Hand-over note: soldering machine for small workshops

I visited a young company that equips small electronics workshops for prototypes and short runs. It wants a vapour phase soldering machine loaded by hand, one board at a time. The first machines go straight to pilot users, so expect changes after delivery. After that it will take 25 a year. The price should sit in the middle of the market.

What they need:
- Boards up to 300 x 340 mm, parts up to 40 mm tall, 3 kg with fixture.
- The solder is liquid on the way out, so the board must stay level. From start to vapour: 25 s at most.
- The fluid is inert, boils at 235 to 240 °C, weighs 1.8 kg/l and is expensive. The charge may not exceed 12 kg, and little may escape.
- Boards come out below 60 °C within five minutes of leaving the vapour.
- Loading while standing, with the board 850 to 1050 mm above the floor. The user wants to watch the board.
- Users arrive with a board in one hand. The loading cover must open at a touch, and when open bear a 250 N push at its edge that would open it further.
- Nobody may reach hot vapour through the loading opening, even after a control fault or power cut.
- Floor space 1000 mm wide and 1800 mm deep, including moving covers. Height up to 1700 mm. Mass up to 350 kg, because of a raised floor.

On site there are:
- 400/230 V three-phase, 16 A, five-pole IEC 60309; connected load 4.2 kW
- cooling water on G1/2, up to 5 bar
- extraction through 125 mm duct, from above

We build machines from frames and sheet metal. At this volume there is no money for moulds or press tools, and one fitter and one electrician build each machine.

---

**What the brief asks of the machine**

The board must travel level between a cool place and a bath at 240 °C, while the bath stays closed to the room. The load on the transport is 3 kg of board plus about 3.4 kg of carrier and tray. Heat, fluid and the user's hands set the rest.

**Keeping the bath away from the loading opening**

1. *Loading chamber in front, tank behind.* A lift straight down into a tank below the opening would save the 440 mm of chamber floor, but every loading would open the cover above hot vapour. The 1800 mm depth allows the longer layout.

2. *Two flaps form a lock.* They shut alternately on one plane, y = 578.5, from either side. A sliding gate would need guides in the arms' path. The flaps hinge on a duct 280 mm wide, inside the arms, so no rod can reach the side walls. Each flap has its own worm gear motor in the duct. A flap needs about 1.5 kg × 9.81 × 0.15 m = 2.2 N m; the motor gives 3.5 × 2 × 0.9 = 6.3 N m through its spur pair.

**Moving liquid solder without tilting it**

3. *A parallelogram of four arms.* Slides would need 628 mm of travel rearward and 517 mm down, with guides in the vapour. Arms turn on shafts, which rotary seals close at the walls. With 415 mm arms swinging from 39° forward to 118° rearward, travel is 415 × (sin 39° + sin 118°) = 628 mm.

4. *A chain carries it through dead centre.* At 90° the arms lie in line with their pivots and could fold the wrong way. A 1:1 chain ties the right rear pivot to the drive shaft. Two shoes take up its slack and level the carrier.

5. *Drive.* The worst torque is with the arms level: (3 + 3.4) × 9.81 × 0.415 = 26 N m for the load, plus 4 × 0.74 × 9.81 × 0.19 = 5.5 N m for the arms, so 32 N m. The gearbox is rated at 32 N m, which leaves no margin if coupled directly. Sprockets of 19 and 38 teeth double it to about 62 N m after losses. The 1500 rpm motor through 600:1 gives 2.5 rpm, or 15°/s. A spring-applied brake holds the arms without power.

6. *Shaft.* It is 25 mm stainless steel in two flanged ball units outside the hot walls. Half the torque twists the 323 mm between the arm hubs by 16 000 × 323 / (77 000 × 38 350) = 0.0018 rad, or 0.7 mm at the arm tips.

7. *Room to grow.* The carrier's pivots grow apart by 270 × 17e-6 × 215 = 1.0 mm in the vapour. Their span is made 0.5 mm short, and the 6.4 mm rear pins have 0.8 mm of play each way in 8 mm bushes.

**Heating little fluid gently**

8. *Shallow tank, heated from below.* The tank is 420 x 706 mm inside. Filled 18 mm deep it holds 4.2 × 7.06 × 0.18 × 1.8 = 9.6 kg. Heater rods 16 mm thick lying in the fluid would have only 2 mm to spare. Six 550 W cartridges therefore sit in two aluminium plates under the 4 mm floor, at 3300 / 1680 cm² = 2.0 W/cm², which spares the fluid.

9. *Vapour ceiling.* A 12 mm stainless water tube makes two rings round the tank. The lower ring's underside is at z = 484. The board rests at z = 430, so 40 mm parts on a 1.6 mm board stay 12 mm below it.

10. *Housing.* It is 2 mm 304 sheet, 4 mm at the tank's floor, folded and TIG welded, with 40 mm of mineral wool round the tank. It is clamped at the front. The rear screws sit in slots with 7 mm each way, against at most 1250 × 17e-6 × 220 = 4.7 mm of growth.

**Cooling the board and catching the vapour**

11. *Two 120 mm fans* blow through the duct, past the flap motors and under the board. The air leaves through a water-cooled condenser and a channel that falls 1° forward, so condensate returns. The exhaust box behind the cabinet has a catch bowl and a 125 mm stub.

**A cabinet that can change after delivery**

12. *Slotted aluminium profile, 50 x 50.* About 15 m at 3.0 kg/m weighs 45 kg. Welded 50 x 50 x 3 steel tube would weigh about 65 kg and need new holes for each change. Panels are 1.5 mm powder-coated steel.

13. *Hatch.* It is glazed and lies in a slope 50° from level. Two damped gas springs lift it once a solenoid draws the lock's bolt. The solenoid is in series with relays worked by the rear flap's shut switch and the arms' home switch, so the controller alone cannot free it. Without power it stays locked, unless someone uses the lock's manual release.

**Making, at 25 a year**

- Frame: sawn, drilled and tapped profile, with square cuts except at the mitres.
- Panels, housing, duct, flaps and arms: laser-cut sheet, folded where needed, without tools of their own.
- Hubs, bosses, necks and pins: turned. Seal seats, and the threads for pipe fittings and sensors, are finished after welding.
- Heater plates: sawn from bar, faced and reamed.
- Seals: cut from extruded lip profile or from sheet.
- Bought: gear motors, chains, bearings, gas springs, lock, fans, pump, valves and switchgear.

**Cables and hoses**

Apart from the main switch, the switchgear sits on one plate behind the lower left panel, wired aside by the electrician. Each lead to the controller carries a sleeve with its plug's name, which is also printed beside the socket. Water hoses stay on the right and at the rear. Holders in the frame's slots keep both off the chains.

**Assembly and service**

1. Bolt the side frames, join them with cross rails, and fit feet and base tray.
2. Screw in the wired electrical plate.
3. Lower in the welded, leak-tested housing with heaters and insulation.
4. Fit arms and shaft. Drill hubs and shaft together for their pins, then align and pin the bearings.
5. Fit chains, stop finger and encoder, then the cooling duct with its flaps, then the carrier.
6. Fit lid, the frame's rear top rail, front panels, hatch, remaining panels and exhaust box.

For service, the lid lifts off once the top cover and 14 knurled nuts are off, and each heater plate comes down from below.

**Check against the brief**

- Board size and part height: met; the tray is made for 300 x 340, and 40 mm parts stay 12 mm below the lower cooling ring.
- 3 kg: met by the drive, 32 N m needed against 62.
- Start to vapour in 25 s: met by calculation, 155/24 + 157/15 = 17 s before ramps.
- Level travel: to be tested after setting the shoes.
- Loading height: met, 948 mm.
- Watching the board: missed in the vapour, where the shut front flap hides it; the hatch's window shows it only in the loading chamber. Is that enough for the users, or should a heated window into the tank, with a lamp of its own, be worked out, at the cost of heat, money and part of the connected load? I need the buyer's answer before the housing's sheet is cut.
- Charge: to be tested at first fill; 9.6 kg in the tank, and strainer and filter loop should add under a litre, or 1.8 kg.
- Fluid loss: to be tested.
- Below 60 °C in five minutes: to be tested; airflow is estimated at 130 m³/h. In doubt at 3 kg: at about 0.9 kJ/kg K the load must shed 3 × 0.9 × 180 / 300 = 1.6 kW. Through 0.2 m² of board, on average some 90 K above the air, that takes about 90 W/m² K, more than this airflow is likely to give. Stronger cooling must be worked out before release.
- Hatch opens at a touch: to be tested.
- 250 N against the open hatch: to be tested. From this push each stop horn takes 250 × 282.5 / 65 / 2 = 543 N, which gives 120 N/mm² at its neck; the 2 mm liner behind it needs proof.
- No access to vapour: provided for by flap, lock and relays; each fault to be tested. The lock's manual release must stay out of the user's reach.
- Size: met, 833 mm wide, 1570 mm deep with the hatch swinging, 1516 mm high.
- Mass: estimated at 280 kg; with every part and the fluid it may pass 300 kg. To be weighed.
- Connected load: not yet shown; 6 × 550 × 1.1 + 350 / 0.85 = 4042 W, if the cartridges run up to 10% over and the power supply is 85% efficient. That leaves only 158 W, so the makers' data must confirm both. Cartridges of 630 W could draw 4570 W in the same sum, 370 W too much. With 550 W the bath heats more slowly; its recovery under a 3 kg load and the machine's draw have to be tested.
- Mains, water and extraction connections: sizes met; hoses and joints to be tested at 5 bar.
- Price: not costed; to be worked out for 25 a year.
- No moulds or press tools: met for frame and sheet metal; the lip profiles need extrusion dies unless stock ones fit.
- One fitter and one electrician: not shown; hours and a hoist for the housing have to be planned.

Weak spots that stay open:
- The lock is not gas-tight. About 360 mm² stays open beside the duct, and about 1000 mm² with the arms in the slots (estimates). The buyer has to say how much fluid may be lost; above that, the lips must close more of these gaps.
- A power cut leaves the board where it is, possibly in the vapour. May a board be lost this way? If not, the drives need a backup supply, which isn't in the model yet.
- Several signal plugs on the controller look alike, and their marks don't keep a lead out of the wrong socket. The electrician compares the marks before first start and after every change to the wiring. Coded plugs must replace them; none are drawn so far.

The model doesn't have a heated window into the tank.

design.py (build123d, millimetres) builds the pieces and their assembly, and ends with product, the parts list, where each made piece names the folder of its shop programs. Its other words: bodies: what moves as one, the first standing still; joins: how the copies of a body hold; joints: a tree, each at 0 in the pose drawn; after: joints that move first; holds_by: the pair that keeps a setting, or hand, or load; stops: copies that meet at the end of a range; loops: pins that close a linkage; couples: gears, screws, belts and cables; springs: their two ends; cables: drawn only; order: each copy with the way it comes from, and how far; show: about six seconds of the product at work; bends: pressed aside as the other moves; carries: the load of its use; yearly: how many are made in a year; spec: the ratings, loads, sizes and flows of such a product; drives: what moves each axis; tools: tool points with their payload; tolerances: datums, sizes and fits that matter, by piece. Part 1 of 6:

FILE: design.py
"""X runs across, Y rearward, Z up."""

import contextlib
import functools
import math

from build123d import *


X, Y, Z = Vector(1, 0, 0), Vector(0, 1, 0), Vector(0, 0, 1)
LEFT, RIGHT = SIDES = (-1, 1)
LOW, HIGH = (Align.CENTER, Align.CENTER, Align.MIN), (Align.CENTER, Align.CENTER, Align.MAX)
PITCH = {3: 0.5, 4: 0.7, 5: 0.8, 6: 1, 8: 1.25, 10: 1.5, 12: 1.75}  # metric coarse
CLEAR = {3: 3.4, 4: 4.5, 5: 5.5, 6: 6.6, 8: 9, 12: 13}  # clearance holes
EDGE = 0.5  # lead-in on turned pieces
CLINCH_HOLE = 5.4  # for M4 clinch nuts
CLIP_GROOVE, CLIP_LAND = (5, 0.9), 1.2  # for E-clips DIN 6799 size 5

# Cabinet
WIDTH, DEPTH, HEIGHT = 800, 1300, 1250
FLOOR_GAP, KNEE, SLOPE = 100, 950, 50
MID_RAIL = 608
SIDE_RAILS = (150, 520)  # set off from the cross rails so that the core bolts pass each other
UP_SLOPE, OFF_SLOPE = Y.rotate(Axis.X, SLOPE), Z.rotate(Axis.X, SLOPE)
SLOPE_L = (HEIGHT - KNEE) / UP_SLOPE.Z
SLOPE_RUN = SLOPE_L * UP_SLOPE.Y
KNEE_MITRE, TOP_MITRE = (90 - SLOPE) / 2, SLOPE / 2

# Frame profile 50 x 50, slot 10
PROFILE, PROFILE_R = 50, 3
SLOT_W, SLOT_LIP, SLOT_ROOM, SLOT_DEEP, SLOT_BEVEL = 10.2, 4.5, 20, 15, 2.5
CORE_BORE, CORNER_BORE, CORNER_IN = 10.2, 9.7, 7.5
BOLT, BOLT_SINK, BOLT_TAP, FOOT_TAP = 12, 19, 28, 41  # each foot goes 6 in and 18 out
HALF = PROFILE / 2
POST_X, INNER_X = WIDTH / 2 - HALF, WIDTH / 2 - PROFILE
REAR_Y, TOP_Z, BOTTOM_RAIL = DEPTH - HALF, HEIGHT - HALF, FLOOR_GAP + HALF
CROSS_L, SIDE_L = WIDTH - 2 * PROFILE, DEPTH - 2 * PROFILE
FRONT_POST_L, REAR_POST_L, TOP_RAIL_L = KNEE - FLOOR_GAP, HEIGHT - PROFILE - FLOOR_GAP, DEPTH - PROFILE - SLOPE_RUN
STRAP_W, STRAP_T, STRAP_LEG, STRAP_HOLES = 20, 4, 75, (30, 60)
CUBE_WALL, CUBE_BORE = 8, 20
GUSSET_LEG, GUSSET_W, GUSSET_T, GUSSET_SCREW = 45, 20, 5, 28
EYE_BORE, EYE_H, EYE_S, EYES_Z, EYES_Y, HOSE_EYES_Y = 30, 44, 200, (650, 820), (400, 700, 1000), (520, 950)  # cable holders
FRAME_EARTH_Y, SIDE_EARTH_Z, UPPER_EARTH_AT, TRAY_EARTH_AT = 960, 300, (980, 640), (-300, 1020)

# Panels
SKIN, SEAM, RETURN = 1.5, 1, 12
SILL_S, COVER_S = 40, 338  # along the slope: where the upper front panel ends and the top cover begins
LOWER_PANEL_Z, UPPER_PANEL_Z = (230, 430), (690, 880)  # the front panels are held from inside
BLOCK_W, BLOCK_H, BLOCK_SCREW = 24, 26, 16  # twist-in panel blocks
LUG_T, LUG_STUD, LUG_HOLE = 3, 18, 6.6  # twist-in lugs for the front panels' studs, which float in them so that the seams can be set even
SIDE_BLOCKS_Y, TOP_BLOCKS_Y, COVER_BLOCKS_Y = (250, DEPTH - 250), (480, 1100), (290, 750, 1200)
FRONT_BLOCK_Z, REAR_BLOCK_Z, REAR_UPPER_Z = 780, 880, (720, 1110)
VENT_L, VENT_W, VENT_PITCH = 60, 6, (80, 16)
TRAY_HALF, TRAY_SCREWS_Y, TRAY_VENTS = 392, (120, DEPTH / 2, DEPTH - 120), (-70, 190)
TRAY_Z = SIDE_RAILS[0] - HALF
TOUCH_AT, STOP_AT, START_AT = (560, 1090), (330, 1130), (410, 1130)  # y, z in the right side
TOUCH_CUT, TOUCH_SCREWS, BUTTON_HOLE = (146, 106), (160, 90), 22.3
MAIN_SWITCH_AT, MAINS_AT = (-290, 840), (-290, 740)  # x, z in the rear: on the left, and above the coil's joints
WATER_IN_AT, WATER_OUT_AT, EMPTYING_AT = (120, 220), (240, 220), (20, 190)  # all water stays on the right
MAINS_CUT, MAINS_SCREWS, REAR_EARTHS_AT = 52, 60, ((-200, 290), (-230, 670))
G_HALF, G_HALF_PITCH = 20.96, 1.814  # pipe thread G1/2
FILLER_AT, SIGHT_AT, SIGHT_SLOT = (-100, 558), (-100, 388), (40, 10)  # 10 kg of fluid reach the middle of the sight glass

# Exhaust and signal tower
STUB_D, STUB_TOP, STUB_Y = 125, 1350, 1400  # takes 125 mm duct
BOX_HALF, BOX_DEEP, BOX_Z, BOX_SCREWS_X, BOX_LAP = 295, 200, (940, 1200), 200, 40
BOX_GASKET_T, BOX_SEAT, BOX_FALL, BOWL_IN = 3, 2, 3, 22  # its gasket free and squeezed; its floor falls rearward to a catch bowl
BOX_FRONT, BOX_BACK = DEPTH + BOX_SEAT, DEPTH + BOX_DEEP - SKIN
BOX_DROP = (BOX_BACK - BOX_FRONT) * math.tan(math.radians(BOX_FALL))
TOWER_X, POLE_D, POLE_H, TOWER_SCREWS = -300, 25, 150, 20
TIER_D, TIER_H = 45, 32

# Hatch: s along the slope from the knee, d inward from it
HATCH_L, HATCH_S = 697, (45, 335)
HATCH_MID, STILE_L, STILE_X = sum(HATCH_S) / 2, HATCH_S[1] - HATCH_S[0] - 2 * PROFILE, HATCH_L / 2 - HALF
PIVOT_S, PIVOT_D, HATCH_OPEN = HATCH_S[1] - CORNER_IN, 8, 90
GLASS_T, GLASS_LAP = 5, 9
LIGHT_W, INNER_GLASS_T, INNER_LAP = 258, 4, 11
MASK_T = 20
LINER_SCREWS_S, PANE_STUDS = (130, 250), (310, 140)
PANE_FRAME, PANE_GASKET_T, PANE_SEAT = (330, 230), 3, 2  # the gaskets free and squeezed
EAR_X, EAR_T, EAR_S, EAR_D = 215, 3, 255, 72
STRUT_X, STRUT_Y, STRUT_PIN, STRUT_COLLAR, STRUT_BASE = 224, 300, 5.95, 12, 25
HORN_X, HORN_T, HORN_SCREWS, HORN_STOP = 256, 6, 24, (65, 40)  # the buffer's s and d from the pivot, as the open hatch has them
STRUT_L, STRUT_OPEN, STRUT_STROKE, STRUT_TUBE, STRUT_ROD, STRUT_EYE = 365, 357, 150, 15, 6, 6
LOCK_X, LOCK_S, LOCK_D, LOCK_SCREWS, LOCK_STUDS = -256, HATCH_S[0] + HALF, 64, 50, (24, 120)
ARMATURE_T, TONGUE, LATCH, LATCH_D, LATCH_STROKE = 3, (4, 24, 32), (12, 8), 78, 9  # the lock's bolt catches the armature's tongue at LATCH_D
LATCH_PLAY, LATCH_OVER = 0.5, 6  # the bolt drops in before the hatch is on its buffers, and a slam doesn't reach it
HATCH_BUFFER_AT, HATCH_BUFFER_D = (322, 62), 15  # x and s on each fascia, near the sill that stiffens it
FASCIA_X, FASCIA_S, SILL = INNER_X - 2, (36, 335), (38, 14)  # they close the cabinet beside and below the mouth
STRUT_NOTCH, HORN_NOTCH, LOCK_NOTCH = (239, 196), (292, 272), (297, 38)  # x, and s where it begins or its width

# Process housing
WALL, TANK_FLOOR_T = 2, 4
LID_GASKET_T, LID_SEAT, DUCT_GASKET_T, DUCT_SEAT = 6, 4, 2, 1.7  # each free and squeezed
INSIDE_X, FRONT_Y, TANK_Y, BACK_Y = 210, 60, 500, 1206
TANK_Z, CHAMBER_Z, RIM_Z, RIM_W = 370, 567, 1185, 27
OUTSIDE_X = INSIDE_X + WALL
PANE_STACK = 2 * PANE_SEAT + INNER_GLASS_T
MOUTH_D, MOUTH, MOUTH_SEAL_W, MOUTH_SEAL_H, MOUTH_HEEL, LIP_T = 60, (370, 242), 16, 10, (5, 4), (2, 1)
RIM_FRONT = 306
LID_STUDS = [(side * 226, y) for side in SIDES for y in range(305, 1191, 177)] + [(60, 293), (60, 1222)]  # the last two let the lid go on one way only
LID_Z, HANDLE, HANDLE_T, HANDLE_FOOT, HAND_ROOM = RIM_Z + LID_SEAT, (115, 25, 48), 3, 22, (45, 150)
HANDLE_Y = (LID_STUDS[2][1] + LID_STUDS[3][1]) / 2
BRACKET_W, BRACKET_T, BRACKET_H, BRACKET_X, SPACER = 380, 4, 50, 160, (60, 22, 5)
SLIDE_SLEEVE, SLIDE_WASHER = (6.4, 12, 5), (6.4, 18, 1.6)  # the rear screws are drawn tight on sleeves that stand over the bracket, which stays free to slide
FRONT_BRACKET, REAR_BRACKET = (FRONT_Y - HALF, 8, CLEAR[6]), (REAR_Y - BACK_Y - WALL, 14, CLEAR[SLIDE_SLEEVE[1]])  # reach, and the slots' travel and width
COIL_D, COIL_WALL, COIL_R, COIL_X, COIL_Z = 12, 1.5, 24, 200, 490  # two rings, 77 and 29 under the tank's front edge
COIL_FRONT, COIL_BACK, COIL_TURN, COIL_END = 512, 1198, 140, 1246
COIL_LEVELS = (COIL_Z, COIL_Z + 2 * COIL_R)
COIL_PAD, COIL_PADS_Y, COIL_PLAY = (16, 76), (580, 1130), 0.6
CHANNEL, CHANNEL_L, CHANNEL_FALL, WEEP_D = (70, 140), 975, 1, 10  # it falls to the front, where a weep hole leads its condensate back into the chamber
OUTLET, OUTLET_R, OUTLET_AT = (156, 92), 8, (430, 1116)  # with the channel it passes 130 m3/h, and 180 at 50 Pa of suction
OUTLET_IN, OUTLET_UP = 85, 19  # from the channel's front end, and over its centre line
CONDENSER_STUBS, CONDENSER_STUDS = ((300, 1100), (322, 1150)), ((270, 1125), (530, 1125))
FIN_PITCH, FIN_T = 3, 0.5
GROMMET_HOLE = 14
LAMP_AT, LAMP_HOLE = (400, 1120), 36
SOCKET_D, SOCKET_L, SOCKET_SPIGOT, SOCKET_M = 25, 12, 16, 12  # tapped M12 x 1
FITTING_THREAD, SEALING_RING = 14, (12.2, 16, 1.5)  # DIN 7603
FITTING_SEAT = SOCKET_L + SEALING_RING[2]
SENSORS = {"fluid": (1000, 384), "level": (1070, 384), "carrier": (320, 640), "overflow": (1130, 570)}  # y, z in the left wall
VAPOUR_AT, VAPOUR_REACH = (-60, 440), 200  # x, z in the tank's front wall: the tip stands level with the board, 56 before the carrier and 140 or more from the coil
NECK_D, NECK_L, NECK_SPIGOT, NECK_BORE, NECK_TAP, NECK_FITTING = 26, 40, 23, 19, 18, 14  # tapped G1/2, for drain, sight glass and filler
DRAIN_Y, RETURN_AT = 853, (60, 400)
STRAINER_HEAD, STRAINER_OUTLET, STRAINER_L = 50, 60, 125
WOOL, WOOL_FRONT = 40, 545
HEATER, HEATER_X, HEATER_Y = (140, 600, 25), 85, 853
CARTRIDGES_Y, CARTRIDGE_D, CARTRIDGE_L, PROBE_Y, PROBE_D, PROBE_L = (-200, 0, 200), 16, 130, 20, 4, 40
HEATER_SCREW_X, STUD_COLLAR, FOIL_T, DISC_SEAT = 45, (11, 3), 0.5, 0.8
HEATER_STUDS = [(x, y) for y in (-270, 270, -90, 90) for x in (-45, 45)]  # the first four also carry the cover
TANK_UNDER = TANK_Z - TANK_FLOOR_T
HEATER_TOP = TANK_UNDER - FOIL_T
HEATER_MID, WOOL_BOTTOM = HEATER_TOP - HEATER[2] / 2, HEATER_TOP - HEATER[2] - DISC_SEAT - WOOL
PUMP_AT, FILTER_AT, UNIT_STUDS = (130, 620), (140, 170), 90

# Transport
CHAIN_PITCH, CHAIN_ROLLER, SPROCKET_T = 12.7, 8.51, 7.2  # 08B-1
SMALL_N, LARGE_N, DRIVE_LINKS, TIE_LINKS, DRIVE_LEAN = 19, 38, 60, 62, 25
SHAFT_Y, SHAFT_Z, ARM_L = 445, 630, 415
SPAN = 270  # each strand of the tie chain is 3 longer, which its shoe takes up
SHOE, SHOE_R, SHOE_SCREWS, SHOE_SLOT = (64, 50, 6), 100, (36, 110), 12
IDLER_Y = SHAFT_Y + SPAN
SWING_START, SWING = -39, 157  # from upright, rearward
ARM_T, ARM_ROOT, ARM_TIP, ARM_BORE = 6, 24, 13, 32
FRONT_ARM_X, REAR_ARM_X = 171.5, 183
CRANK_AT, CRANK_ANGLE, CRANK_BEND = 168, 15, 9  # beyond the reach of the front arm, the rear arm is cranked into its plane, so that one slot serves both
SHAFT_D, SHAFT_PLAY, SHAFT_X, SEAL_LEAD_IN = 25, 0.04, (-360, 374), (24, 2)
PEG_D, PEG_R, PEG_PAST = 12, 150, 5  # an unpinned rear arm leans on its peg, so many degrees past home
HUB_D, HUB_L, CROSS_PIN = 40, 20, 8
STUB_JOURNAL, STUB_COLLAR, SLEEVE_D, SLEEVE_BORE, SLEEVE_X, STUB_FLANGE = 20, 35, 35, 23, (195, 340), 1.5
SLEEVE_SEAT, SLEEVE_BUSH_L = (30, 8), 20  # a lip seal in the sleeve's inner end keeps the fluid from both bushes
END_PLAY = 0.2
STUB_SHOULDER, STUB_NECK = SLEEVE_X[0] - STUB_FLANGE - END_PLAY, SLEEVE_X[1] + STUB_FLANGE + END_PLAY
CIRCLIP_GROOVE = (19, 1.3)  # DIN 471, 20 x 1.2
SEAL_BOSS_D, SEAL_SPIGOT, SEAL_BOSS_X, SEAL_SEAT = 55, 48, (206, 226), (40, 8)
STAND_OFF_D, STAND_OFF_L, STAND_OFF_TAP, STAND_OFF_SPIGOT = 20, 44, 18, 12
STAND_OFFS = ((372, 600), (500, 715), (645, 580), (670, 690))
PLATE_T, PLATE_Y, PLATE_Z = 12, (350, 755), (555, 735)
PLATE_X = OUTSIDE_X + STAND_OFF_L
PLATE_OUT = PLATE_X + PLATE_T
SMALL_HUB, LARGE_HUB = (60, 28), (70, 30)
TIE_X, DRIVE_X = STUB_NECK + SMALL_HUB[1] - SPROCKET_T / 2, STUB_NECK - LARGE_HUB[1] + SPROCKET_T / 2
SHOE_POST_L = round(TIE_X - SHOE[2] / 2 - PLATE_OUT)
KEYS = {25: (8, 7, 4), 20: (6, 6, 3.5)}  # DIN 6885: width, height, depth in the shaft
SHAFT_KEYS, STUB_KEY, MOTOR_KEY = ((-316, 20), (341, 50)), (356, 20), (305, 20)  # middle, length
GEARBOX_SCREWS, TAKE_UP = 60, 8
FINGER_X, FINGER_T, FINGER_HUB, FINGER_L, FINGER_W = -310, 12, 25, 110, 18
STOP_R, STOP_D, STOP_BASE, STOP_L, BUFFER_D, BUFFER_L, OVERRUN = 75, 16, 25, 56, 24, 20, 1.5
STOP_BAR_X, BUFFER_BORE = HORN_X + 12, STOP_D + 0.1
HOME_R, END_SWITCH_R = 60, 100
END_SWITCH_OFF = 1 + math.degrees(math.asin(FINGER_W / 2 / END_SWITCH_R))  # the finger's edge trips them 1 degree past the range, before the buffers
SWITCHES = ((HOME_R, SWING_START), (END_SWITCH_R, SWING_START - END_SWITCH_OFF), (END_SWITCH_R, SWING_START + SWING + END_SWITCH_OFF))
ENCODER_X, TETHER_R, TETHER_ANGLE = -328, 55, 225
CARRIER_W, CARRIER_L, SIDE_BAR, END_BAR = 340, 380, (10, 25), (6, 20)
CROSS_BAR, CROSS_BARS_Y = (10, 6), (-160, 0, 160)
GRID_T, GRID_HOLE, GRID_PITCH, GRID_COUNT = 1.5, 20, 24, (12, 14)
GRID_PLAY, GRID_SIDE, GRID_FLARE, GRID_ENDS, GRID_GRIP = 1.5, 16, 20, (48, 12), (110, 22)
PIN_SPAN = SPAN - 0.5  # it grows by 1 in the vapour, and the rear pins have 0.8 of play each way
FRONT_PIN, REAR_PIN = (7.9, 10), (6.4, 8)  # diameter, thread: each fits its own hole only
PIN_PITCH, PIN_LAND, PIN_CONE, PIN_RELIEF, PIN_SLOT = 1, 0.5, 1.5, (0.75, 1.6), (2, 1.2)
PIN_CLIP_X = FRONT_ARM_X + ARM_T + EDGE + END_PLAY  # a clip beyond each bush keeps the arm on its pin when the carrier is pushed sideways
BAR_X = CARRIER_W / 2 - SIDE_BAR[0]

# Cooling duct and vapour lock
DUCT_X, DECK_X, DUCT_Y, DUCT_STEP, DECK_Z = 140, 162, (66, 655), (300, 715), 915
DUCT_FOOT, DUCT_STUD_X, FOOT_STUDS_Y = CHAMBER_Z + DUCT_SEAT, 153, (100, 266)
DECK_SPLIT, DECK_SCREWS_Y = 226, (90, 212, 240, 640)
GASKET_OPENING, FOOT_DRAIN = (260, 195), (12, 3)  # what condenses in the duct runs out under its back, and on to the tank
FAN_X, FAN_Y, FAN_COLLAR_D, LEAD_COLLAR_D, LEAD_COLLAR_Y, COLLAR_H = 66, 180, 120, 30, 255, 50
DRIP_Y, DRIP_Z, DRIP_FALL, DRIP_HOLE = 450, 830, 3, 10
VANES_Y, VANE_SLOT, VANE_FLANGE, VANE_L, VANE_LEAN = (134, 174, 214), (264, 28), 11, 42, 30
FLAP_Y, FLAP_Z, FLAP_SWING = (537, 620), 880, (90, 155)
FLAP_HALF, FLAP_OFFSET, FLAP_L, FLAP_EAR, FLAP_RETURN = 168, 39, 270, 16, 16
FLAP_SHAFT, FLAP_FLAT, FLAP_FLAT_W, FLAP_BUSH = 12, 5, 10, 14
FLAP_HUB_D, FLAP_SPIGOT, FLAP_SCREW_X = 25, 18, 152
FLAG_X, FLAG_RING, FLAG_SCREW = 123, (22, 12), (6, 16)  # the flag is the head of the screw that clamps an adjusting ring DIN 705
FLAG_LAG = 10  # with the flap shut, only the flag's leading edge has reached the middle of the switch
FLAP_PLAY = 0.8  # each side: the flaps run hotter than the duct
FLAP_HUB_X = DUCT_X + 1 + FLAP_PLAY
BOSS_D, BOSS_L = 22, 8
MODULE, PINION_N, GEAR_N, TEETH_W, BACKLASH = 1.5, 20, 40, 8, 0.15
PINION_HUB, GEAR_HUB = (20, 7), (26, 10)
MOTOR_Z = FLAP_Z - MODULE * (PINION_N + GEAR_N) / 2
DOOR_Y = sum(FLAP_Y) / 2  # both flaps shut on this plane
MOTOR_PLATE_T, MOTOR_POSTS = 3, ((DOOR_Y, 835), (DOOR_Y, 760), (472, 800))
MOTOR_X = -DUCT_X + WALL + STAND_OFF_L + MOTOR_PLATE_T
PINION_X = MOTOR_X - MOTOR_PLATE_T - 1
GEAR_X = PINION_X - PINION_HUB[1]
FLAP_SWITCH, FLAP_SWITCH_GAP, FLAP_SWITCH_SCREWS = (18, 40), 30, (14, 30)  # 1.7 from the flag, 19 from the boss
LINTEL_Z, JAMB_X = 1171, 200
SEAL_GRIP, SEAL_CHEEK = 8, 1.5  # each lip profile has a channel that is pushed and bonded over a sheet's edge
DOOR_LIP, THRESHOLD_LIP, DOOR_LIP_T, BEAD, THRESHOLD_W = 37.5, 10.5, (2.4, 1.6), 2.8, 12  # a shut flap presses the bead 0.9 aside; arms and carrier bend the jambs' lips to 8 % at most
BAFFLE_W, BAFFLE_Y, BAFFLE_Z = 23, (DUCT_Y[0], 610), 857  # under the flaps' cheeks
SLOT_REACH, SLOT_LIP_T = (INSIDE_X - DUCT_X) / 2 - BAFFLE_W, (1.6, 1)  # two drooping lips meet between the baffles; an arm parts them by about 3 each, under 5 % of strain
DOOR_FOOT, KEY_HOLE = BAFFLE_Z + 3, 6
FRONT_SEAL = (20, 6)  # sponge, squeezed to 4 between duct and front wall

# Electrical plate
PANEL_T, PANEL_X, PANEL_Y, PANEL_Z = 2.5, -270, (70, 930), (185, SIDE_RAILS[1] + HALF)  # 58 of room over the upper terminals
PANEL_SCREWS_Y = (150, 500, 850)
WINDOW, WINDOW_Y, WINDOW_Z, WINDOW_X = (300, 36), 240, 435, -310
WIREWAY, WIREWAY_Y, WIREWAY_Z, WIREWAY_SLOTS = (820, 60, 60), 500, 345, (20, 10)
RAIL_L, RAIL_Y, RAIL_Z = 520, 660, 440  # DIN rail 35 x 7.5
RAIL_GAPS = (400, 600, 740, 924)  # where wires come down from the upper terminals
DIN_UNITS = {"Earth terminals": ([899], 37.2, 62, 50, 6), "Neutral terminals": ([867], 24.8, 62, 50, 4), "Mains terminals": ([841], 24.8, 62, 50, 4),
             "Heater breaker": ([800], 54, 84, 72, 3), "Control breaker": ([760], 18, 84, 72, 1), "Contactor": ([700, 640], 45, 78, 92, 5),
             "Safety relay": ([580, 540], 22.5, 94, 112, 3), "Release relay": ([560, 520], 15.8, 88, 75, 3), "Temperature limiter": ([500], 22.5, 90, 100, 3),
             "24 V terminals": ([440], 62, 62, 50, 10)}  # y of each, width, height, depth, poles
RELAY, DRIVER = (60, 45, 23, 47.6), (120, 75, 34, 112)  # length, width, height, screws
SUPPLY_HOLES = (150, 50)
ROW_Z, BOARD_Y, DRIVER_Y, RELAYS_Y, SUPPLY_Y = 250, 200, 390, (500, 560, 620), 800
BOARD, BOARD_T, BOARD_LIFT = (240, 110), 1.6, 9.5
BOARD_HOLES = [(u, v) for u in (-114, 114) for v in (-49, 49)] + [(0, 0)]
PLUG_ROWS = (46, -46)  # each plug's name is printed beside its socket, and on a sleeve on each of its leads
PLUGS = (("supply", "motor supply", "front flap", "rear flap", "pump", "lamp", "fans", "valve", "lock", "tower", "relays"),
         ("driver", "panel", "safety", "front switch", "rear switch", "level", "flow", "heater", "fluid", "vapour", "carrier"))
EARTH_AT, HOUSING_EARTH_AT = (820, 515), (-270, 170)  # y, z on the plate; x, s behind the left fascia

# Levelling foot
FOOT_M = 12  # thread diameter, M
FOOT_PITCH = 1.75  # thread pitch
FOOT_STUD = 100  # length of thread above the hexagon
FOOT_D = 50  # base diameter
FOOT_H = 34  # height from the floor to the hexagon's top
FOOT_RIM = 9  # height of the base's rim
FOOT_AF = 17  # hexagon for the spanner, across flats
FOOT_HEX = 7  # height of the hexagon
FOOT_BALL = 16  # ball diameter
FOOT_PAD = 0  # thickness of the rubber pad under the base, 0 for none

# Hammer nut
HAMMER_THREAD = 6  # thread diameter
HAMMER_L = 19.5  # length of the hammer head, across the groove
HAMMER_W = 9.8  # width of the head, which passes the opening
HAMMER_B = 6  # thickness under the lips
HAMMER_BEVEL = 2.5  # bevel at the head's lower ends
HAMMER_RIB = 2.5  # height of the neck that stands in the opening

# Oval flanged bearing unit UCFL205
BEARING_A = 130  # length of the flange
BEARING_W = 68  # width of the flange
BEARING_E = 99  # bolt spacing
BEARING_HOLE = 16  # bolt hole
BEARING_G = 14  # flange thickness
BEARING_HUB = 27  # height of the housing
BEARING_I = 16  # height of the bearing's middle
BEARING_BORE = 25  # shaft diameter
BEARING_SEAT = 52  # ball seat of the insert
BEARING_B = 34.1  # inner ring's length
BEARING_SHORT = 14.3  # inner ring from the middle to its short end
BEARING_BO = 17  # insert's outer ring width
BEARING_RIM = 33.7  # inner ring's outside
BEARING_GRUB = 6  # two grub screws, 120 degrees apart
BEARING_END = 5  # grub screws from the long end
BEARING_PIN, BEARING_PINS = (6, 24), ((33, 15), (-33, -15))  # two spring pins fix the unit once it is aligned

# Shaft seals 25 x 40 x 7 and 20 x 30 x 7
SEAL_W = 7  # width
SEAL_DUST = 0  # dust lips: 0 for type A, 1 for type AS

# Flap gear motor
FLAP_MOTOR_BOX_L = 58  # gearbox length
FLAP_MOTOR_BOX_W = 40  # gearbox width
FLAP_MOTOR_BOX_H = 33  # gearbox height
FLAP_MOTOR_END = 18  # from the shaft to the gearbox's far end
FLAP_MOTOR_MOTOR = 31.5  # motor diameter
FLAP_MOTOR_MOTOR_L = 52  # motor length
FLAP_MOTOR_SHAFT = 8  # output shaft's diameter
FLAP_MOTOR_OUT = 15  # shaft beyond the mounting face
FLAP_MOTOR_FLAT = 7  # shaft across its flat
FLAP_MOTOR_FLAT_L = 12  # length of the flat
FLAP_MOTOR_BACK = 0  # shaft beyond the other side (0 = one shaft end)
FLAP_MOTOR_BOSS = 13  # diameter of the bush round the shaft
FLAP_MOTOR_BOSS_H = 1  # height of that bush
FLAP_MOTOR_HX = 48  # fixing holes, along the gearbox
FLAP_MOTOR_HY = 30  # fixing holes, across
FLAP_MOTOR_SCREW = 4  # fixing thread, metric coarse
FLAP_MOTOR_DEEP = 6  # depth of the thread

# Fan 120 x 38
FAN_S = 120  # side of the square frame
FAN_T = 38  # depth of the frame
FAN_P = 105  # pitch of the four screw holes
FAN_HOLE = 4.3  # screw hole
FAN_FL = 5  # thickness of each of the two flanges
FAN_BORE = 115.6  # air duct's inner diameter
FAN_HUB = 54  # rotor hub's diameter
FAN_BLADES = 5  # blades
FAN_ARMS = 4  # struts that hold the motor
FAN_ARM = 4.5  # depth of the struts
FAN_WIRE = 1.6  # lead's outer diameter

# Shaft circlip DIN 471, 20 x 1.2
CIRCLIP_T, CIRCLIP_LUG, CIRCLIP_B, CIRCLIP_HOLE, CIRCLIP_GAP = 1.2, 4, 2.6, 2, 3.6

# Spring pin ISO 8752, 8 x 40
SPRING_PIN_D = 8  # nominal diameter: that of the drilled hole
SPRING_PIN_L = 40  # length
SPRING_PIN_WALL = 1.5  # wall thickness
SPRING_PIN_CHAMFER = 1.8  # length of the tapered ends
SPRING_PIN_SLOT = 0.96  # slot width, fitted


def at(point, up=Z, along=None):
    """A place whose z points along up and whose x points along along."""
    return Location(Plane(origin=Vector(point), x_dir=along, z_dir=up))


def slope(x, s, d=0):
    return Vector(x, 0, KNEE) + UP_SLOPE * s - OFF_SLOPE * d


def on_slope(x, s, d=0):
    return at(slope(x, s, d), OFF_SLOPE, X)


def slope_at(d, y=None, z=None):
    """y and z where the plane d under the slope has the given y or z."""
    start = slope(0, 0, d)
    p = slope(0, (y - start.Y) / UP_SLOPE.Y if z is None else (z - start.Z) / UP_SLOPE.Z, d)
    return p.Y, p.Z


def leaning(angle):
    """The direction so many degrees rearward of upright."""
    return Z.rotate(Axis.X, -angle)


def round_shaft(radius, angle):
    p = leaning(angle) * radius
    return SHAFT_Y + p.Y, SHAFT_Z + p.Z


def grid(u, v):
    return [(i * u / 2, j * v / 2) for i in SIDES for j in SIDES]


def drill(d, places, depth=None):
    """Holes down each place's z: depth deep, or through a sheet that lies there."""
    with Locations(*places):
        Cylinder(d / 2, depth or 16, align=HIGH if depth else Align.CENTER, mode=Mode.SUBTRACT)


def holes(d, points):
    with Locations(*points):
        Circle(d / 2, mode=Mode.SUBTRACT)


def shape(points, plane=Plane.XY):
    return Sketch([plane * Face(Wire.make_polygon([Vector(*p) for p in points]))])


def half_section(*points):
    """A turned piece's outline, as radius and z."""
    return shape(points, Plane.XZ)


def inset(points, amounts, closed=True):
    """The corners of a line whose runs are each moved to their left."""
    points = [Vector(*p) for p in points]
    runs = [(a, (b - a).normalized()) for a, b in zip(points, points[1:] + points[:closed])]
    runs = [(a + Z.cross(way) * amount, way) for (a, way), amount in zip(runs, amounts)]
    pairs = zip(runs[-1:] + runs, runs) if closed else zip(runs, runs[1:])
    corners = [a + u * ((b - a).cross(v).Z / u.cross(v).Z) for (a, u), (b, v) in pairs]
    return corners if closed else [runs[0][0], *corners, points[-1] + Z.cross(runs[-1][1]) * amounts[-1]]


def folded(points, t, plane=Plane.YZ, bend=None):
    """The section of sheet that lies left of a line, bent at one thickness inside, or at the radius given."""
    near, inner = [Vector(*p) for p in points], bend or t
    far = inset(points, [t] * (len(points) - 1), closed=False)
    face = Face(Wire.make_polygon(near + far[::-1]))
    for k in range(1, len(near) - 1):
        left = (near[k] - near[k - 1]).cross(near[k + 1] - near[k]).Z > 0
        for corner, radius in ((near[k], inner + t if left else inner), (far[k], inner if left else inner + t)):
            face = face.fillet_2d(radius, [face.vertices().sort_by_distance(corner)[0]])
    return Sketch([plane * face])


def lip(a, b, up, t, height):
    """A flange on the edge a to b of a sheet's outer face, folded square toward up, height high outside."""
    a, b = Vector(a), Vector(b)
    out = (b - a).normalized().cross(up)
    with BuildSketch() as section:
        Circle(2 * t)
        Circle(t, mode=Mode.SUBTRACT)
        Rectangle(2 * t, 2 * t, align=(Align.MIN, Align.MAX), mode=Mode.INTERSECT)
        if height > 2 * t:
            with Locations((t, 0)):
                Rectangle(t, height - 2 * t, align=Align.MIN)
    return Solid.extrude(Plane(a + up * 2 * t, out, out.cross(up)) * section.sketch.face(), b - a)


def tray(outline, heights, relief=0):
    """A panel on z = 0 with a return flange on each edge of its outline, which stops relief short of the corners."""
    corners = inset(outline, [2 * SKIN] * len(outline))
    with BuildPart() as panel:
        extrude(shape(corners), SKIN)
        for a, b, height in zip(corners, corners[1:] + corners[:1], heights):
            short = (b - a).normalized() * relief
            add(lip(a + short, b - short, Z, SKIN, height))
    return panel.part


def oblong(u0, u1, v0, v1):
    return [(u0, v0), (u1, v0), (u1, v1), (u0, v1)]


def involute_teeth(teeth):
    """A spur gear's outline, 20 degrees, with a tooth on +x."""
    pitch = MODULE * teeth / 2
    base, root, tip = pitch * math.cos(math.radians(20)), pitch - 1.25 * MODULE, pitch + MODULE
    involute = lambda r: math.tan(a := math.acos(min(base / r, 1))) - a
    half = lambda r: (math.pi * MODULE - BACKLASH) / 4 / pitch + involute(pitch) - involute(r)
    spot = lambda r, a: Vector(r * math.cos(a), r * math.sin(a))
    radii, step, edges = (max(base, root), pitch, tip), 2 * math.pi / teeth, []
    for k in range(teeth):
        a = k * step
        for hand in SIDES:
            edges.append(Edge.make_three_point_arc(*[spot(r, a + hand * half(r)) for r in radii]))
            if base > root:
                edges.append(Edge.make_line(spot(root, a + hand * half(root)), spot(base, a + hand * half(base))))
        edges.append(Edge.make_three_point_arc(spot(tip, a - half(tip)), spot(tip, a), spot(tip, a + half(tip))))
        edges.append(Edge.make_three_point_arc(spot(root, a + half(root)), spot(root, a + step / 2), spot(root, a + step - half(root))))
    return Sketch([Face(Wire(edges))])


def pitch_radius(teeth):
    return CHAIN_PITCH / 2 / math.sin(math.pi / teeth)


def chain_run(n1, n2, links, way):
    """A chain from the drive shaft toward way, a roller at the shaft's key: its centre distance, its pins, and where the second sprocket's key points."""
    r1, r2, centres = pitch_radius(n1), pitch_radius(n2), links * CHAIN_PITCH / 2
    for _ in range(20):
        lean = math.asin((r1 - r2) / centres)
        centres = (links - n1 * (0.5 + lean / math.pi) - n2 * (0.5 - lean / math.pi)) * CHAIN_PITCH / 2 / math.cos(lean)
    run, wrap, a = centres * math.cos(lean) / CHAIN_PITCH, n2 * (0.5 - lean / math.pi), math.degrees(lean)
    key = math.degrees(math.atan2(way.cross(ARM_WAY).X, way.dot(ARM_WAY)))
    phase, pins = (90 - a - key) * n1 / 360 % 1, []
    for s in (k + phase for k in range(links)):
        if s < run:
            pins.append(Vector(s * CHAIN_PITCH, r1).rotate(Axis.Z, -a))
        elif s < run + wrap:
            pins.append(Vector(centres, 0) + Vector(0, r2).rotate(Axis.Z, -a - (s - run) * 360 / n2))
        elif s < 2 * run + wrap:
            pins.append(Vector((2 * run + wrap - s) * CHAIN_PITCH, -r1).rotate(Axis.Z, a))
        else:
            pins.append(Vector(0, -r1).rotate(Axis.Z, a - (s - 2 * run - wrap) * 360 / n1))
    return centres, pins, way.rotate(Axis.X, 90 - a - (phase - run) % 1 * 360 / n2)


def tie_run():
    """The tie chain, each strand pressed inward by a shoe: how far the shoes stand from its middle, its pins, and where the idler's key points."""
    r, bend = pitch_radius(SMALL_N), SHOE_R + CHAIN_ROLLER / 2
    low, high = 0, 0.4
    for _ in range(40):
        a = (low + high) / 2
        run = (SPAN / 2 - (r + bend) * math.sin(a)) / math.cos(a)
        strand = 2 * (run + a * bend) / CHAIN_PITCH
        low, high = (a, high) if strand + SMALL_N * (0.5 + a / math.pi) < TIE_LINKS / 2 else (low, a)
    lean, key = math.degrees(a), 90 - SWING_START
    start = Vector(0, r).rotate(Axis.Z, -lean)
    centre = Vector(SPAN / 2, start.Y - run * math.sin(a) + bend * math.cos(a))
    phase, pins = (90 - lean - key) * SMALL_N / 360 % 1, []
    for s in (k + phase for k in range(TIE_LINKS // 2)):
        if s * CHAIN_PITCH < run:
            pins.append(start + X.rotate(Axis.Z, -lean) * s * CHAIN_PITCH)
        elif s * CHAIN_PITCH < run + 2 * a * bend:
            pins.append(centre + Vector(0, -bend).rotate(Axis.Z, math.degrees((s * CHAIN_PITCH - run) / bend) - lean))
        elif s < strand:
            pins.append(Vector(SPAN - start.X, start.Y) + X.rotate(Axis.Z, lean) * (s - strand) * CHAIN_PITCH)
        else:
            pins.append(X * SPAN + Vector(0, r).rotate(Axis.Z, lean - (s - strand) * 360 / SMALL_N))
    return centre.Y - SHOE_R, pins + [X * SPAN - p for p in pins], Y.rotate(Axis.X, 90 + lean - (phase - strand) % 1 * 360 / SMALL_N)


def arm_half_width(radius):
    return ARM_ROOT + (ARM_TIP - ARM_ROOT) * radius / ARM_L


def channel_z(y):
    """The height of the exhaust channel's centre line."""
    return CHANNEL_PLACE.position.Z + (y - CHANNEL_PLACE.position.Y) * math.tan(math.radians(CHANNEL_FALL))


# Places that follow from the sizes
ARM_WAY, DRIVE_WAY = leaning(SWING_START), leaning(180 + DRIVE_LEAN)
DRIVE_CENTRES, DRIVE_PINS, MOTOR_KEY_WAY = chain_run(LARGE_N, SMALL_N, DRIVE_LINKS, DRIVE_WAY)
SHOE_OFF, TIE_PINS, STUB_KEY_WAY = tie_run()
SHOE_SPOTS = [(SHAFT_Y + SPAN / 2 + u, SHAFT_Z + v) for u, v in grid(*SHOE_SCREWS)]
PEG = Vector(0, IDLER_Y, SHAFT_Z) + leaning(SWING_START - PEG_PAST - math.degrees(math.asin((arm_half_width(PEG_R) + PEG_D / 2) / PEG_R))) * PEG_R
GEARBOX_Y, GEARBOX_Z = round_shaft(DRIVE_CENTRES, 180 + DRIVE_LEAN)
PIN_Y, PIN_Z = round_shaft(ARM_L, SWING_START)
GRID_Z = PIN_Z - SIDE_BAR[1] / 2 + CROSS_BAR[1]
STOP_OFF = math.degrees(math.asin((FINGER_W + BUFFER_D) / 2 / STOP_R)) + OVERRUN
STOPS = [round_shaft(STOP_R, SWING_START - STOP_OFF), round_shaft(STOP_R, SWING_START + SWING + STOP_OFF)]
PIVOT, EAR = slope(0, PIVOT_S, CORNER_IN), slope(0, EAR_S, EAR_D)
EAR_OPEN = PIVOT + (EAR - PIVOT).rotate(Axis.X, -HATCH_OPEN)
STRUT_FOOT = Vector(0, STRUT_Y, EAR_OPEN.Z - math.sqrt(STRUT_OPEN ** 2 - (STRUT_Y - EAR_OPEN.Y) ** 2))
HATCH_STOP = slope(0, PIVOT_S - HORN_STOP[1], CORNER_IN + HORN_STOP[0])
STRUT_SHUT = (STRUT_FOOT - EAR).length
LID_Y = (round(slope_at(MOUTH_D, z=RIM_Z)[0]) + 4, BACK_Y + WALL + RIM_W)
BRACKET_Z = MID_RAIL + HALF + SPACER[2]
CHANNEL_PLACE = at((OUTSIDE_X, *OUTLET_AT), Y.rotate(Axis.X, CHANNEL_FALL), X) * Pos(CHANNEL[0] / 2, OUTLET_UP, -OUTLET_IN)
WEEP = Vector(-CHANNEL[0] / 2, (CHANNEL[1] - WEEP_D) / 2 - 2 * WALL, WEEP_D)
BOWL_PLACE = at(Vector(0, BOX_BACK, BOX_Z[0] - BOX_DROP), -Z.rotate(Axis.X, -BOX_FALL), X) * Pos(0, BOWL_IN, SKIN)


# ---- Frame


def slot_outline():
    side = [(HALF, -SLOT_W / 2), (HALF - SLOT_LIP, -SLOT_W / 2), (HALF - SLOT_LIP, -SLOT_ROOM / 2), (HALF - SLOT_DEEP + SLOT_BEVEL, -SLOT_ROOM / 2), (HALF - SLOT_DEEP, SLOT_BEVEL - SLOT_ROOM / 2)]
    return side + [(u, -v) for u, v in side[::-1]]


@functools.cache
def profile_section():
    with BuildSketch() as section:
        RectangleRounded(PROFILE, PROFILE, PROFILE_R)
        with PolarLocations(0, 4):
            Polygon(*slot_outline()[::-1], align=None, mode=Mode.SUBTRACT)
        holes(CORE_BORE, [(0, 0)])
        holes(CORNER_BORE, grid(PROFILE - 2 * CORNER_IN, PROFILE - 2 * CORNER_IN))
    return section.sketch


def bolt_holes(places):
    """For M12 core bolts, whose heads seat on the slot's floor."""
    drill(BOLT_SINK, places, SLOT_DEEP)
    drill(CLEAR[BOLT], places, PROFILE)


def tapped_ends(*lengths):
    drill(BOLT, [at((0, 0, z), Z if z else -Z) for z in lengths], BOLT_TAP)


def mitre(z, angle):
    """Cuts an end through the outer face's edge at z."""
    split(bisect_by=Plane((0, -HALF, z), X, Z.rotate(Axis.X, -angle if z else angle)), keep=Keep.BOTTOM if z else Keep.TOP)


def cross_bolt(side, z):
    """A post's bolt from the side into a cross rail."""
    return at((side * HALF, 0, z - FLOOR_GAP), X * side)


def foot_holes(side):
    """The bottom rail's screw seats on the lips of the post's inner slot, which leaves the core free for the foot's stem."""
    drill(BOLT_SINK, [cross_bolt(side, BOTTOM_RAIL)], PROFILE - SLOT_LIP)
    drill(CLEAR[BOLT], [cross_bolt(side, BOTTOM_RAIL)], PROFILE)
    drill(BOLT, [at((0, 0, 0), -Z)], FOOT_TAP)


def rear_bolts():
    """A rear post's bolts from behind into the side rails."""
    return [at((0, HALF, z - FLOOR_GAP), Y) for z in SIDE_RAILS]


def hatch_bolts():
    return [at((0, HALF, z), Y) for z in (HALF, HATCH_L - HALF)]


def make_front_post(side):
    with BuildPart() as post:
        extrude(profile_section(), FRONT_POST_L)
        mitre(FRONT_POST_L, KNEE_MITRE)
        bolt_holes([cross_bolt(side, MID_RAIL)])
        foot_holes(side)
    return post.part


def make_rear_post(side):
    with BuildPart() as post:
        extrude(profile_section(), REAR_POST_L)
        bolt_holes([cross_bolt(side, MID_RAIL), *rear_bolts()])
        foot_holes(side)
        tapped_ends(REAR_POST_L)
    return post.part


def make_slope_post():
    with BuildPart() as post:
        extrude(profile_section(), SLOPE_L)
        mitre(0, KNEE_MITRE)
        mitre(SLOPE_L, TOP_MITRE)
        drill(PIVOT_D, [at((HALF, CORNER_IN - HALF, PIVOT_S), X)], PROFILE)  # the hatch's pivot pin
    return post.part


def make_top_rail():
    with BuildPart() as rail:
        extrude(profile_section(), TOP_RAIL_L)
        mitre(0, TOP_MITRE)
        tapped_ends(TOP_RAIL_L)
    return rail.part


def make_side_rail():
    with BuildPart() as rail:
        extrude(profile_section(), SIDE_L)
        tapped_ends(SIDE_L)
    return rail.part


def make_rail(length):
    with BuildPart() as rail:
        extrude(profile_section(), length)
        tapped_ends(0, length)
    return rail.part


def make_rear_top_rail():
    with BuildPart() as rail:
        add(make_rail(CROSS_L))
        drill(8, [at((0, HALF, INNER_X + TOWER_X), Y)], PROFILE)  # the signal tower's cable
    return rail.part


def make_hatch_rail(top):
    with BuildPart() as rail:
        extrude(profile_section(), HATCH_L)
        bolt_holes(hatch_bolts())
        if top:  # the pivot bushes sit in a corner bore
            drill(PIVOT_D + 2, [at((CORNER_IN - HALF, HALF - CORNER_IN, z), Z if z else -Z) for z in (0, HATCH_L)], 10)
    return rail.part


def strap_screws(angle):
    return [Rot(0, 0, turn) * at((way * reach, 0, 0), Y, X) for turn, way in ((0, -1), (angle, 1)) for reach in STRAP_HOLES]


def make_mitre_strap(angle):
    with BuildPart() as strap:
        extrude(folded([(-STRAP_LEG, 0), (0, 0), Vector(STRAP_LEG, 0).rotate(Axis.Z, angle)], STRAP_T, Plane.XY), STRAP_W / 2, both=True)
        drill(CLEAR[6], strap_screws(angle))
    return strap.part


# ---- Panels: the outer face lies on z = 0, x runs to the left as seen from outside


def side_blocks(side, upper):
    """Each block stands on a profile's face with its y toward the panel."""
    rail = SIDE_RAILS[1]
    if upper:
        spots = [((y, rail + HALF), Z) for y in SIDE_BLOCKS_Y] + [((y, HEIGHT - PROFILE), -Z) for y in TOP_BLOCKS_Y] + [((PROFILE, FRONT_BLOCK_Z), Y), ((DEPTH - PROFILE, REAR_BLOCK_Z), -Y)]
    else:
        spots = [((y, z), up) for y in SIDE_BLOCKS_Y for z, up in ((SIDE_RAILS[0] + HALF, Z), (rail - HALF, -Z))]
    return [at((side * POST_X, *spot), up, (X * side).cross(up)) for spot, up in spots]


def rear_blocks(heights):
    return [at((side * INNER_X, REAR_Y, z), X * -side, Y.cross(X * -side)) for side in SIDES for z in heights]


def cover_blocks():
    return [at((side * INNER_X, y, TOP_Z), X * -side, Z.cross(X * -side)) for side in SIDES for y in COVER_BLOCKS_Y]


def block_screws(blocks):
    return [block * at((0, HALF, BLOCK_SCREW), Y) for block in blocks]


def side_panel_place(side):
    return at((side * WIDTH / 2, DEPTH / 2, 0), X * -side, Y * -side)


REAR_PANEL_PLACE = at((0, DEPTH, 0), -Y, X)


def front_lugs(heights):
    return [at((side * INNER_X, HALF, z), X * -side, Y.cross(X * side)) for side in SIDES for z in heights]


def make_lower_front_panel():
    with BuildPart() as panel:
        add(tray(oblong(SEAM - INNER_X, INNER_X - SEAM, BOTTOM_RAIL + HALF + SEAM, MID_RAIL - HALF - SEAM), [RETURN] * 4))
    return panel.part


def make_upper_front_panel():
    bottom, half, sill = MID_RAIL + HALF + SEAM, INNER_X - SEAM - 2 * SKIN, [slope(0, SILL_S, d) for d in (RETURN, 0)]
    low, high = bottom + 2 * SKIN + SEAM, KNEE - RETURN
    with BuildPart() as panel:
        extrude(folded([*[(p.Y, p.Z) for p in sill], (0, KNEE), (0, bottom), (RETURN, bottom)], SKIN), half, both=True)
        add([lip((-half, 0, low), (-half, 0, high), Y, SKIN, RETURN), lip((half, 0, high), (half, 0, low), Y, SKIN, RETURN)])
    return panel.part


def make_top_cover():
    back, half, brow = DEPTH - PROFILE - SEAM, INNER_X - SEAM - 2 * SKIN, [slope(0, COVER_S, d) for d in (0, RETURN)]
    near, far = SLOPE_RUN + 20, back - 2 * SKIN - SEAM
    with BuildPart() as cover:
        extrude(folded([(back, HEIGHT - RETURN), (back, HEIGHT), (SLOPE_RUN, HEIGHT), *[(p.Y, p.Z) for p in brow]], SKIN), half, both=True)
        add([lip((-half, near, HEIGHT), (-half, far, HEIGHT), -Z, SKIN, RETURN), lip((half, far, HEIGHT), (half, near, HEIGHT), -Z, SKIN, RETURN)])
        drill(CLEAR[5], block_screws(cover_blocks()))
    return cover.part


def vents(centre, columns, rows, plane=Plane.XY):
    with BuildSketch(plane) as slots:
        with Locations(centre):
            with GridLocations(*VENT_PITCH, columns, rows):
                SlotOverall(VENT_L, VENT_W)
    return slots.sketch


def make_lower_side_panel():
    half, low, high = SIDE_L / 2 - SEAM, SIDE_RAILS[0] + HALF + SEAM, SIDE_RAILS[1] - HALF - SEAM
    with BuildPart() as panel:
        add(tray(oblong(-half, half, low, high), [RETURN] * 4))
        drill(CLEAR[5], [side_panel_place(LEFT).inverse() * p for p in block_screws(side_blocks(LEFT, False))])
        drill(5, [Pos(0, SIDE_EARTH_Z)])
        extrude(vents((0, high - 70), 5, 4), SKIN, mode=Mode.SUBTRACT)
    return panel.part


def in_right_side(spot):
    return at((WIDTH / 2, *spot), X, Y)


def in_rear(spot):
    return at((spot[0], DEPTH, spot[1]), Y, -X)

def make_upper_side_panel(side):
    room, local = PROFILE + SEAM, side_panel_place(side).inverse()
    outline = [(room, SIDE_RAILS[1] + HALF + SEAM), (DEPTH - room, SIDE_RAILS[1] + HALF + SEAM), (DEPTH - room, HEIGHT - room), slope_at(room, z=HEIGHT - room), slope_at(room, y=room)]
    with BuildPart() as panel:
        add(tray([(side * (DEPTH / 2 - y), z) for y, z in outline][::-side], [RETURN] * 5, 2 * SKIN))
        drill(CLEAR[5], [local * p for p in block_screws(side_blocks(side, True))])
        if side == RIGHT:
            drill(BUTTON_HOLE, [local * in_right_side(spot) for spot in (STOP_AT, START_AT)])
            drill(CLEAR[4], [local * in_right_side(TOUCH_AT) * Pos(p) for p in grid(*TOUCH_SCREWS)])
            with Locations(local * in_right_side(TOUCH_AT)):
                Box(*TOUCH_CUT, 4 * SKIN, mode=Mode.SUBTRACT)
        else:
            drill(5, [local * at((-WIDTH / 2, *UPPER_EARTH_AT), X)])
    return panel.part


def make_lower_rear_panel():
    local = REAR_PANEL_PLACE.inverse()
    with BuildPart() as panel:
        add(tray(oblong(SEAM - INNER_X, INNER_X - SEAM, BOTTOM_RAIL + HALF + SEAM, MID_RAIL - HALF - SEAM), [RETURN] * 4))
        drill(CLEAR[5], [local * p for p in block_screws(rear_blocks(LOWER_PANEL_Z))])
        drill(5, [Pos(REAR_EARTHS_AT[0])])
        drill(21.5, [Pos(WATER_IN_AT), Pos(WATER_OUT_AT), Pos(EMPTYING_AT)])  # G1/2 bulkhead fittings
        drill(NECK_D, [Pos(FILLER_AT)])
        with BuildSketch():
            with Locations(SIGHT_AT):
                SlotOverall(*SIGHT_SLOT, rotation=90)  # too narrow for a finger
        extrude(amount=SKIN, mode=Mode.SUBTRACT)
    return panel.part


def make_upper_rear_panel():
    with BuildPart() as panel:
        add(tray(oblong(SEAM - INNER_X, INNER_X - SEAM, MID_RAIL + HALF + SEAM, HEIGHT - PROFILE - SEAM), [RETURN] * 4))
        drill(CLEAR[5], [REAR_PANEL_PLACE.inverse() * p for p in block_screws(rear_blocks(REAR_UPPER_Z))])
        with Locations((OUTSIDE_X + CHANNEL[0] / 2, channel_z(DEPTH))):
            Box(CHANNEL[0] + 4, CHANNEL[1] + 4, 4 * SKIN, mode=Mode.SUBTRACT)
        drill(5, [Pos(REAR_EARTHS_AT[1]), *[REAR_PANEL_PLACE.inverse() * p for p in box_studs()]])
        drill(BUTTON_HOLE, [Pos(MAIN_SWITCH_AT)])
        drill(MAINS_CUT, [Pos(MAINS_AT)])
        drill(4, [Pos(MAINS_AT) * Pos(p) for p in grid(MAINS_SCREWS, MAINS_SCREWS)])
        extrude(vents((-60, OUTLET_AT[1]), 3, 1), SKIN, mode=Mode.SUBTRACT)  # the exhaust also draws the cabinet's warm air
    return panel.part


def tray_screws():
    return [at((side * POST_X, y, TRAY_Z), -Z, Y) for side in SIDES for y in TRAY_SCREWS_Y]


UNIT_FEET = [(x, y + side * UNIT_STUDS / 2) for x, y in (PUMP_AT, FILTER_AT) for side in SIDES]


def make_base_tray():
    near, far, half = PROFILE + 2 + 2 * SKIN, DEPTH - PROFILE - 2 - 2 * SKIN, INNER_X - 5
    with BuildPart() as base:
        with BuildSketch():
            Polygon(*oblong(-TRAY_HALF, TRAY_HALF, near, far), align=None)
            holes(CLEAR[6], [(p.position.X, p.position.Y) for p in tray_screws()])
            holes(5, [*UNIT_FEET, TRAY_EARTH_AT])
        extrude(amount=SKIN)
        add([lip((-half, near, 0), (half, near, 0), Z, SKIN, HALF), lip((half, far, 0), (-half, far, 0), Z, SKIN, HALF)])
        extrude(vents(TRAY_VENTS, 3, 10), SKIN, mode=Mode.SUBTRACT)  # the cooling air's way in
    return base.part


def box_screws():
    return [at((side * BOX_SCREWS_X, DEPTH, TOP_Z), Y, X) for side in SIDES]


def box_studs():
    return [at((side * BOX_SCREWS_X, DEPTH, BOX_Z[0] - BOX_LAP + 11), Y, X) for side in SIDES]


def box_section():
    low, high = BOX_Z
    return [(BOX_FRONT, high), (BOX_BACK, high), (BOX_BACK, low - BOX_DROP), (BOX_FRONT, low)]


def make_exhaust_box():
    with BuildPart() as box:
        extrude(folded([(BOX_FRONT, TOP_Z + 15), *box_section(), (BOX_FRONT, BOX_Z[0] - BOX_LAP)], SKIN), BOX_HALF, both=True)
        drill(STUB_D - 2 * SKIN, [Pos(0, STUB_Y, BOX_Z[1])])
        drill(SOCKET_SPIGOT + 0.2, [BOWL_PLACE])
        drill(CLEAR[6], box_screws() + box_studs())
    return box.part


def make_exhaust_box_end():
    with BuildPart() as end:
        with BuildSketch() as plate:
            Polygon(*box_section()[::-1], align=None)
            fillet(plate.vertices().group_by(Axis.X)[-1], SKIN)
        extrude(amount=SKIN)
    return end.part


BOX_GASKET = in_rear((0, (BOX_Z[0] - BOX_LAP + TOP_Z + 15) / 2))


def make_box_gasket():
    high, fixings = TOP_Z + 15 - BOX_Z[0] + BOX_LAP, [(BOX_GASKET.inverse() * p).position for p in box_screws() + box_studs()]
    return make_ring((2 * BOX_HALF + 10, high), (2 * BOX_HALF - 18, high - 2 * BOX_LAP - 16), BOX_GASKET_T, 7, fixings)


def make_exhaust_stub():
    with BuildPart() as stub:
        with BuildSketch():
            Circle(STUB_D / 2)
            Circle(STUB_D / 2 - SKIN, mode=Mode.SUBTRACT)
        extrude(amount=STUB_TOP - BOX_Z[1] - SKIN)
    return stub.part


# ---- Hatch


def glazing_section():
    wide, gap, deep = SLOT_W / 2, GLASS_T / 2, GLASS_LAP
    return [(-wide, 0), (-gap, 0), (-gap, deep), (gap, deep), (gap, 0), (wide, 0), (wide, SLOT_DEEP), (-wide, SLOT_DEEP)]


def make_glazing_strip(length):
    with BuildPart() as strip:
        extrude(shape(glazing_section()), length, dir=Z)
    return strip.part


def make_slab(width, height, t):
    with BuildPart() as slab:
        with BuildSketch():
            Rectangle(width, height)
        extrude(amount=t)
    return slab.part


def make_ring(outer, inner, t, bolt=0, bolts=()):
    """A flat rectangular gasket or clamp frame."""
    with BuildPart() as ring:
        with BuildSketch():
            RectangleRounded(*outer, 4)
            RectangleRounded(*inner, 4, mode=Mode.SUBTRACT)
            if bolts:
                holes(bolt, bolts)
        extrude(amount=t)
    return ring.part


INNER_GLASS = (LIGHT_W + 2 * INNER_LAP, STILE_L + 2 * INNER_LAP)


def make_pane_gasket():
    return make_ring(INNER_GLASS, (LIGHT_W, STILE_L), PANE_GASKET_T)


def make_pane_frame():
    return make_ring(PANE_FRAME, (LIGHT_W, STILE_L), WALL, CLEAR[4], grid(*PANE_STUDS))


def mouth_seal_section():
    """A heel with a tapering lip that leans away from the mouth: the latched hatch bends it down by 2, and could by 6."""
    (heel, high), tip = MOUTH_HEEL, MOUTH_SEAL_W
    return [(0, 0), (heel, 0), (heel, high - LIP_T[0]), (tip, MOUTH_SEAL_H - LIP_T[1]), (tip - 0.6, MOUTH_SEAL_H), (heel - 0.4, high), (0, high)]


def make_mouth_seal(length):
    with BuildPart() as seal:
        extrude(shape(mouth_seal_section()), length / 2 + MOUTH_SEAL_W, dir=Z, both=True)
        for end in SIDES:
            split(bisect_by=Plane((0, 0, end * length / 2), z_dir=(-1, 0, end)), keep=Keep.BOTTOM)
    return seal.part


LINER_SCREWS = [(side * STILE_X, s) for side in SIDES for s in LINER_SCREWS_S]
HORN_FIXINGS = [(side * HORN_X + hand * HORN_SCREWS / 2, HATCH_S[1] - HALF) for side in SIDES for hand in SIDES]
ARMATURE_SCREWS = [(LOCK_X + side * LOCK_SCREWS / 2, LOCK_S) for side in SIDES]


def make_hatch_liner():
    with BuildPart() as liner:
        with BuildSketch():
            with Locations((0, HATCH_MID)):
                RectangleRounded(HATCH_L - 8, STILE_L + 2 * PROFILE - 10, 4)
                RectangleRounded(LIGHT_W, STILE_L, 4, mode=Mode.SUBTRACT)
            holes(CLEAR[6], LINER_SCREWS + HORN_FIXINGS + ARMATURE_SCREWS)
        extrude(amount=WALL)
    return liner.part


def make_strut_ear():
    foot = EAR_D - PROFILE - WALL
    with BuildPart() as ear:
        with BuildSketch() as outline:
            Polygon((-25, -foot), (25, -foot), (12, 12), (-12, 12), align=None)
            fillet(outline.vertices().group_by(Axis.Y)[-1], 8)
            holes(STRUT_COLLAR + 0.2, [(0, 0)])
        extrude(amount=EAR_T)
    return ear.part


def clip_groove(r, z):
    d, wide = CLIP_GROOVE
    return [(r, z), (d / 2, z), (d / 2, z + wide), (r, z + wide)]


def strut_pin_outline(collar, base):
    groove, r, big = STRUT_EYE + END_PLAY, STRUT_PIN / 2, STRUT_COLLAR / 2
    tip, foot = groove + 3, [(big, WALL - collar), (base / 2, WALL - collar)] * (base > STRUT_COLLAR)
    return [(big - EDGE, -collar), (big, EDGE - collar), *foot, (base / 2, 0), (r, 0), *clip_groove(r, groove), (r, tip - EDGE), (r - EDGE, tip)]


def make_strut_pin(collar, base):  # groove for DIN 6799 size 5
    outline = strut_pin_outline(collar, base)
    with BuildPart() as pin:
        revolve(half_section((0, -collar), *outline, (0, outline[-1][1])), Axis.Z)
    return pin.part


def make_stop_horn():
    """x is s and y is d, from the hatch's pivot."""
    back, face, tip = PROFILE + WALL - CORNER_IN, HORN_STOP[1] - BUFFER_D / 2, HORN_STOP[0] + 13
    with BuildPart() as horn:
        with BuildSketch() as outline:
            Polygon((-30, back), (10, back), (40, 12), (tip, 12), (tip, face), (52, face), (40, 47), (18, 60), (-14, 61), align=None)
            fillet([v for v in outline.vertices() if v.Y != back], 5)
        extrude(amount=HORN_T)
    return horn.part


def make_fascia(side):
    """x is the machine's, y is s. The gas spring, the horn and the lock's tongue pass through its notches."""
    (low, high), (lock_x, lock_w) = FASCIA_S, LOCK_NOTCH
    lock = [(OUTSIDE_X, LOCK_S + lock_w / 2), (lock_x, LOCK_S + lock_w / 2), (lock_x, LOCK_S - lock_w / 2), (OUTSIDE_X, LOCK_S - lock_w / 2)] * (side == LEFT)
    outline = [(OUTSIDE_X, low), (FASCIA_X, low), (FASCIA_X, high), (HORN_NOTCH[0], high), HORN_NOTCH, (STRUT_NOTCH[0], HORN_NOTCH[1]), STRUT_NOTCH, (OUTSIDE_X, STRUT_NOTCH[1]), *lock]
    with BuildPart() as fascia:
        with BuildSketch() as plate:
            Polygon(*[(side * x, s) for x, s in outline][::side], align=None)
            fillet([v for v in plate.vertices() if abs(v.X) > OUTSIDE_X + 1 and v.Y > low + 1], 3)
            holes(CLEAR[4], [(side * HATCH_BUFFER_AT[0], HATCH_BUFFER_AT[1])])
        extrude(amount=WALL)
    return fascia.part
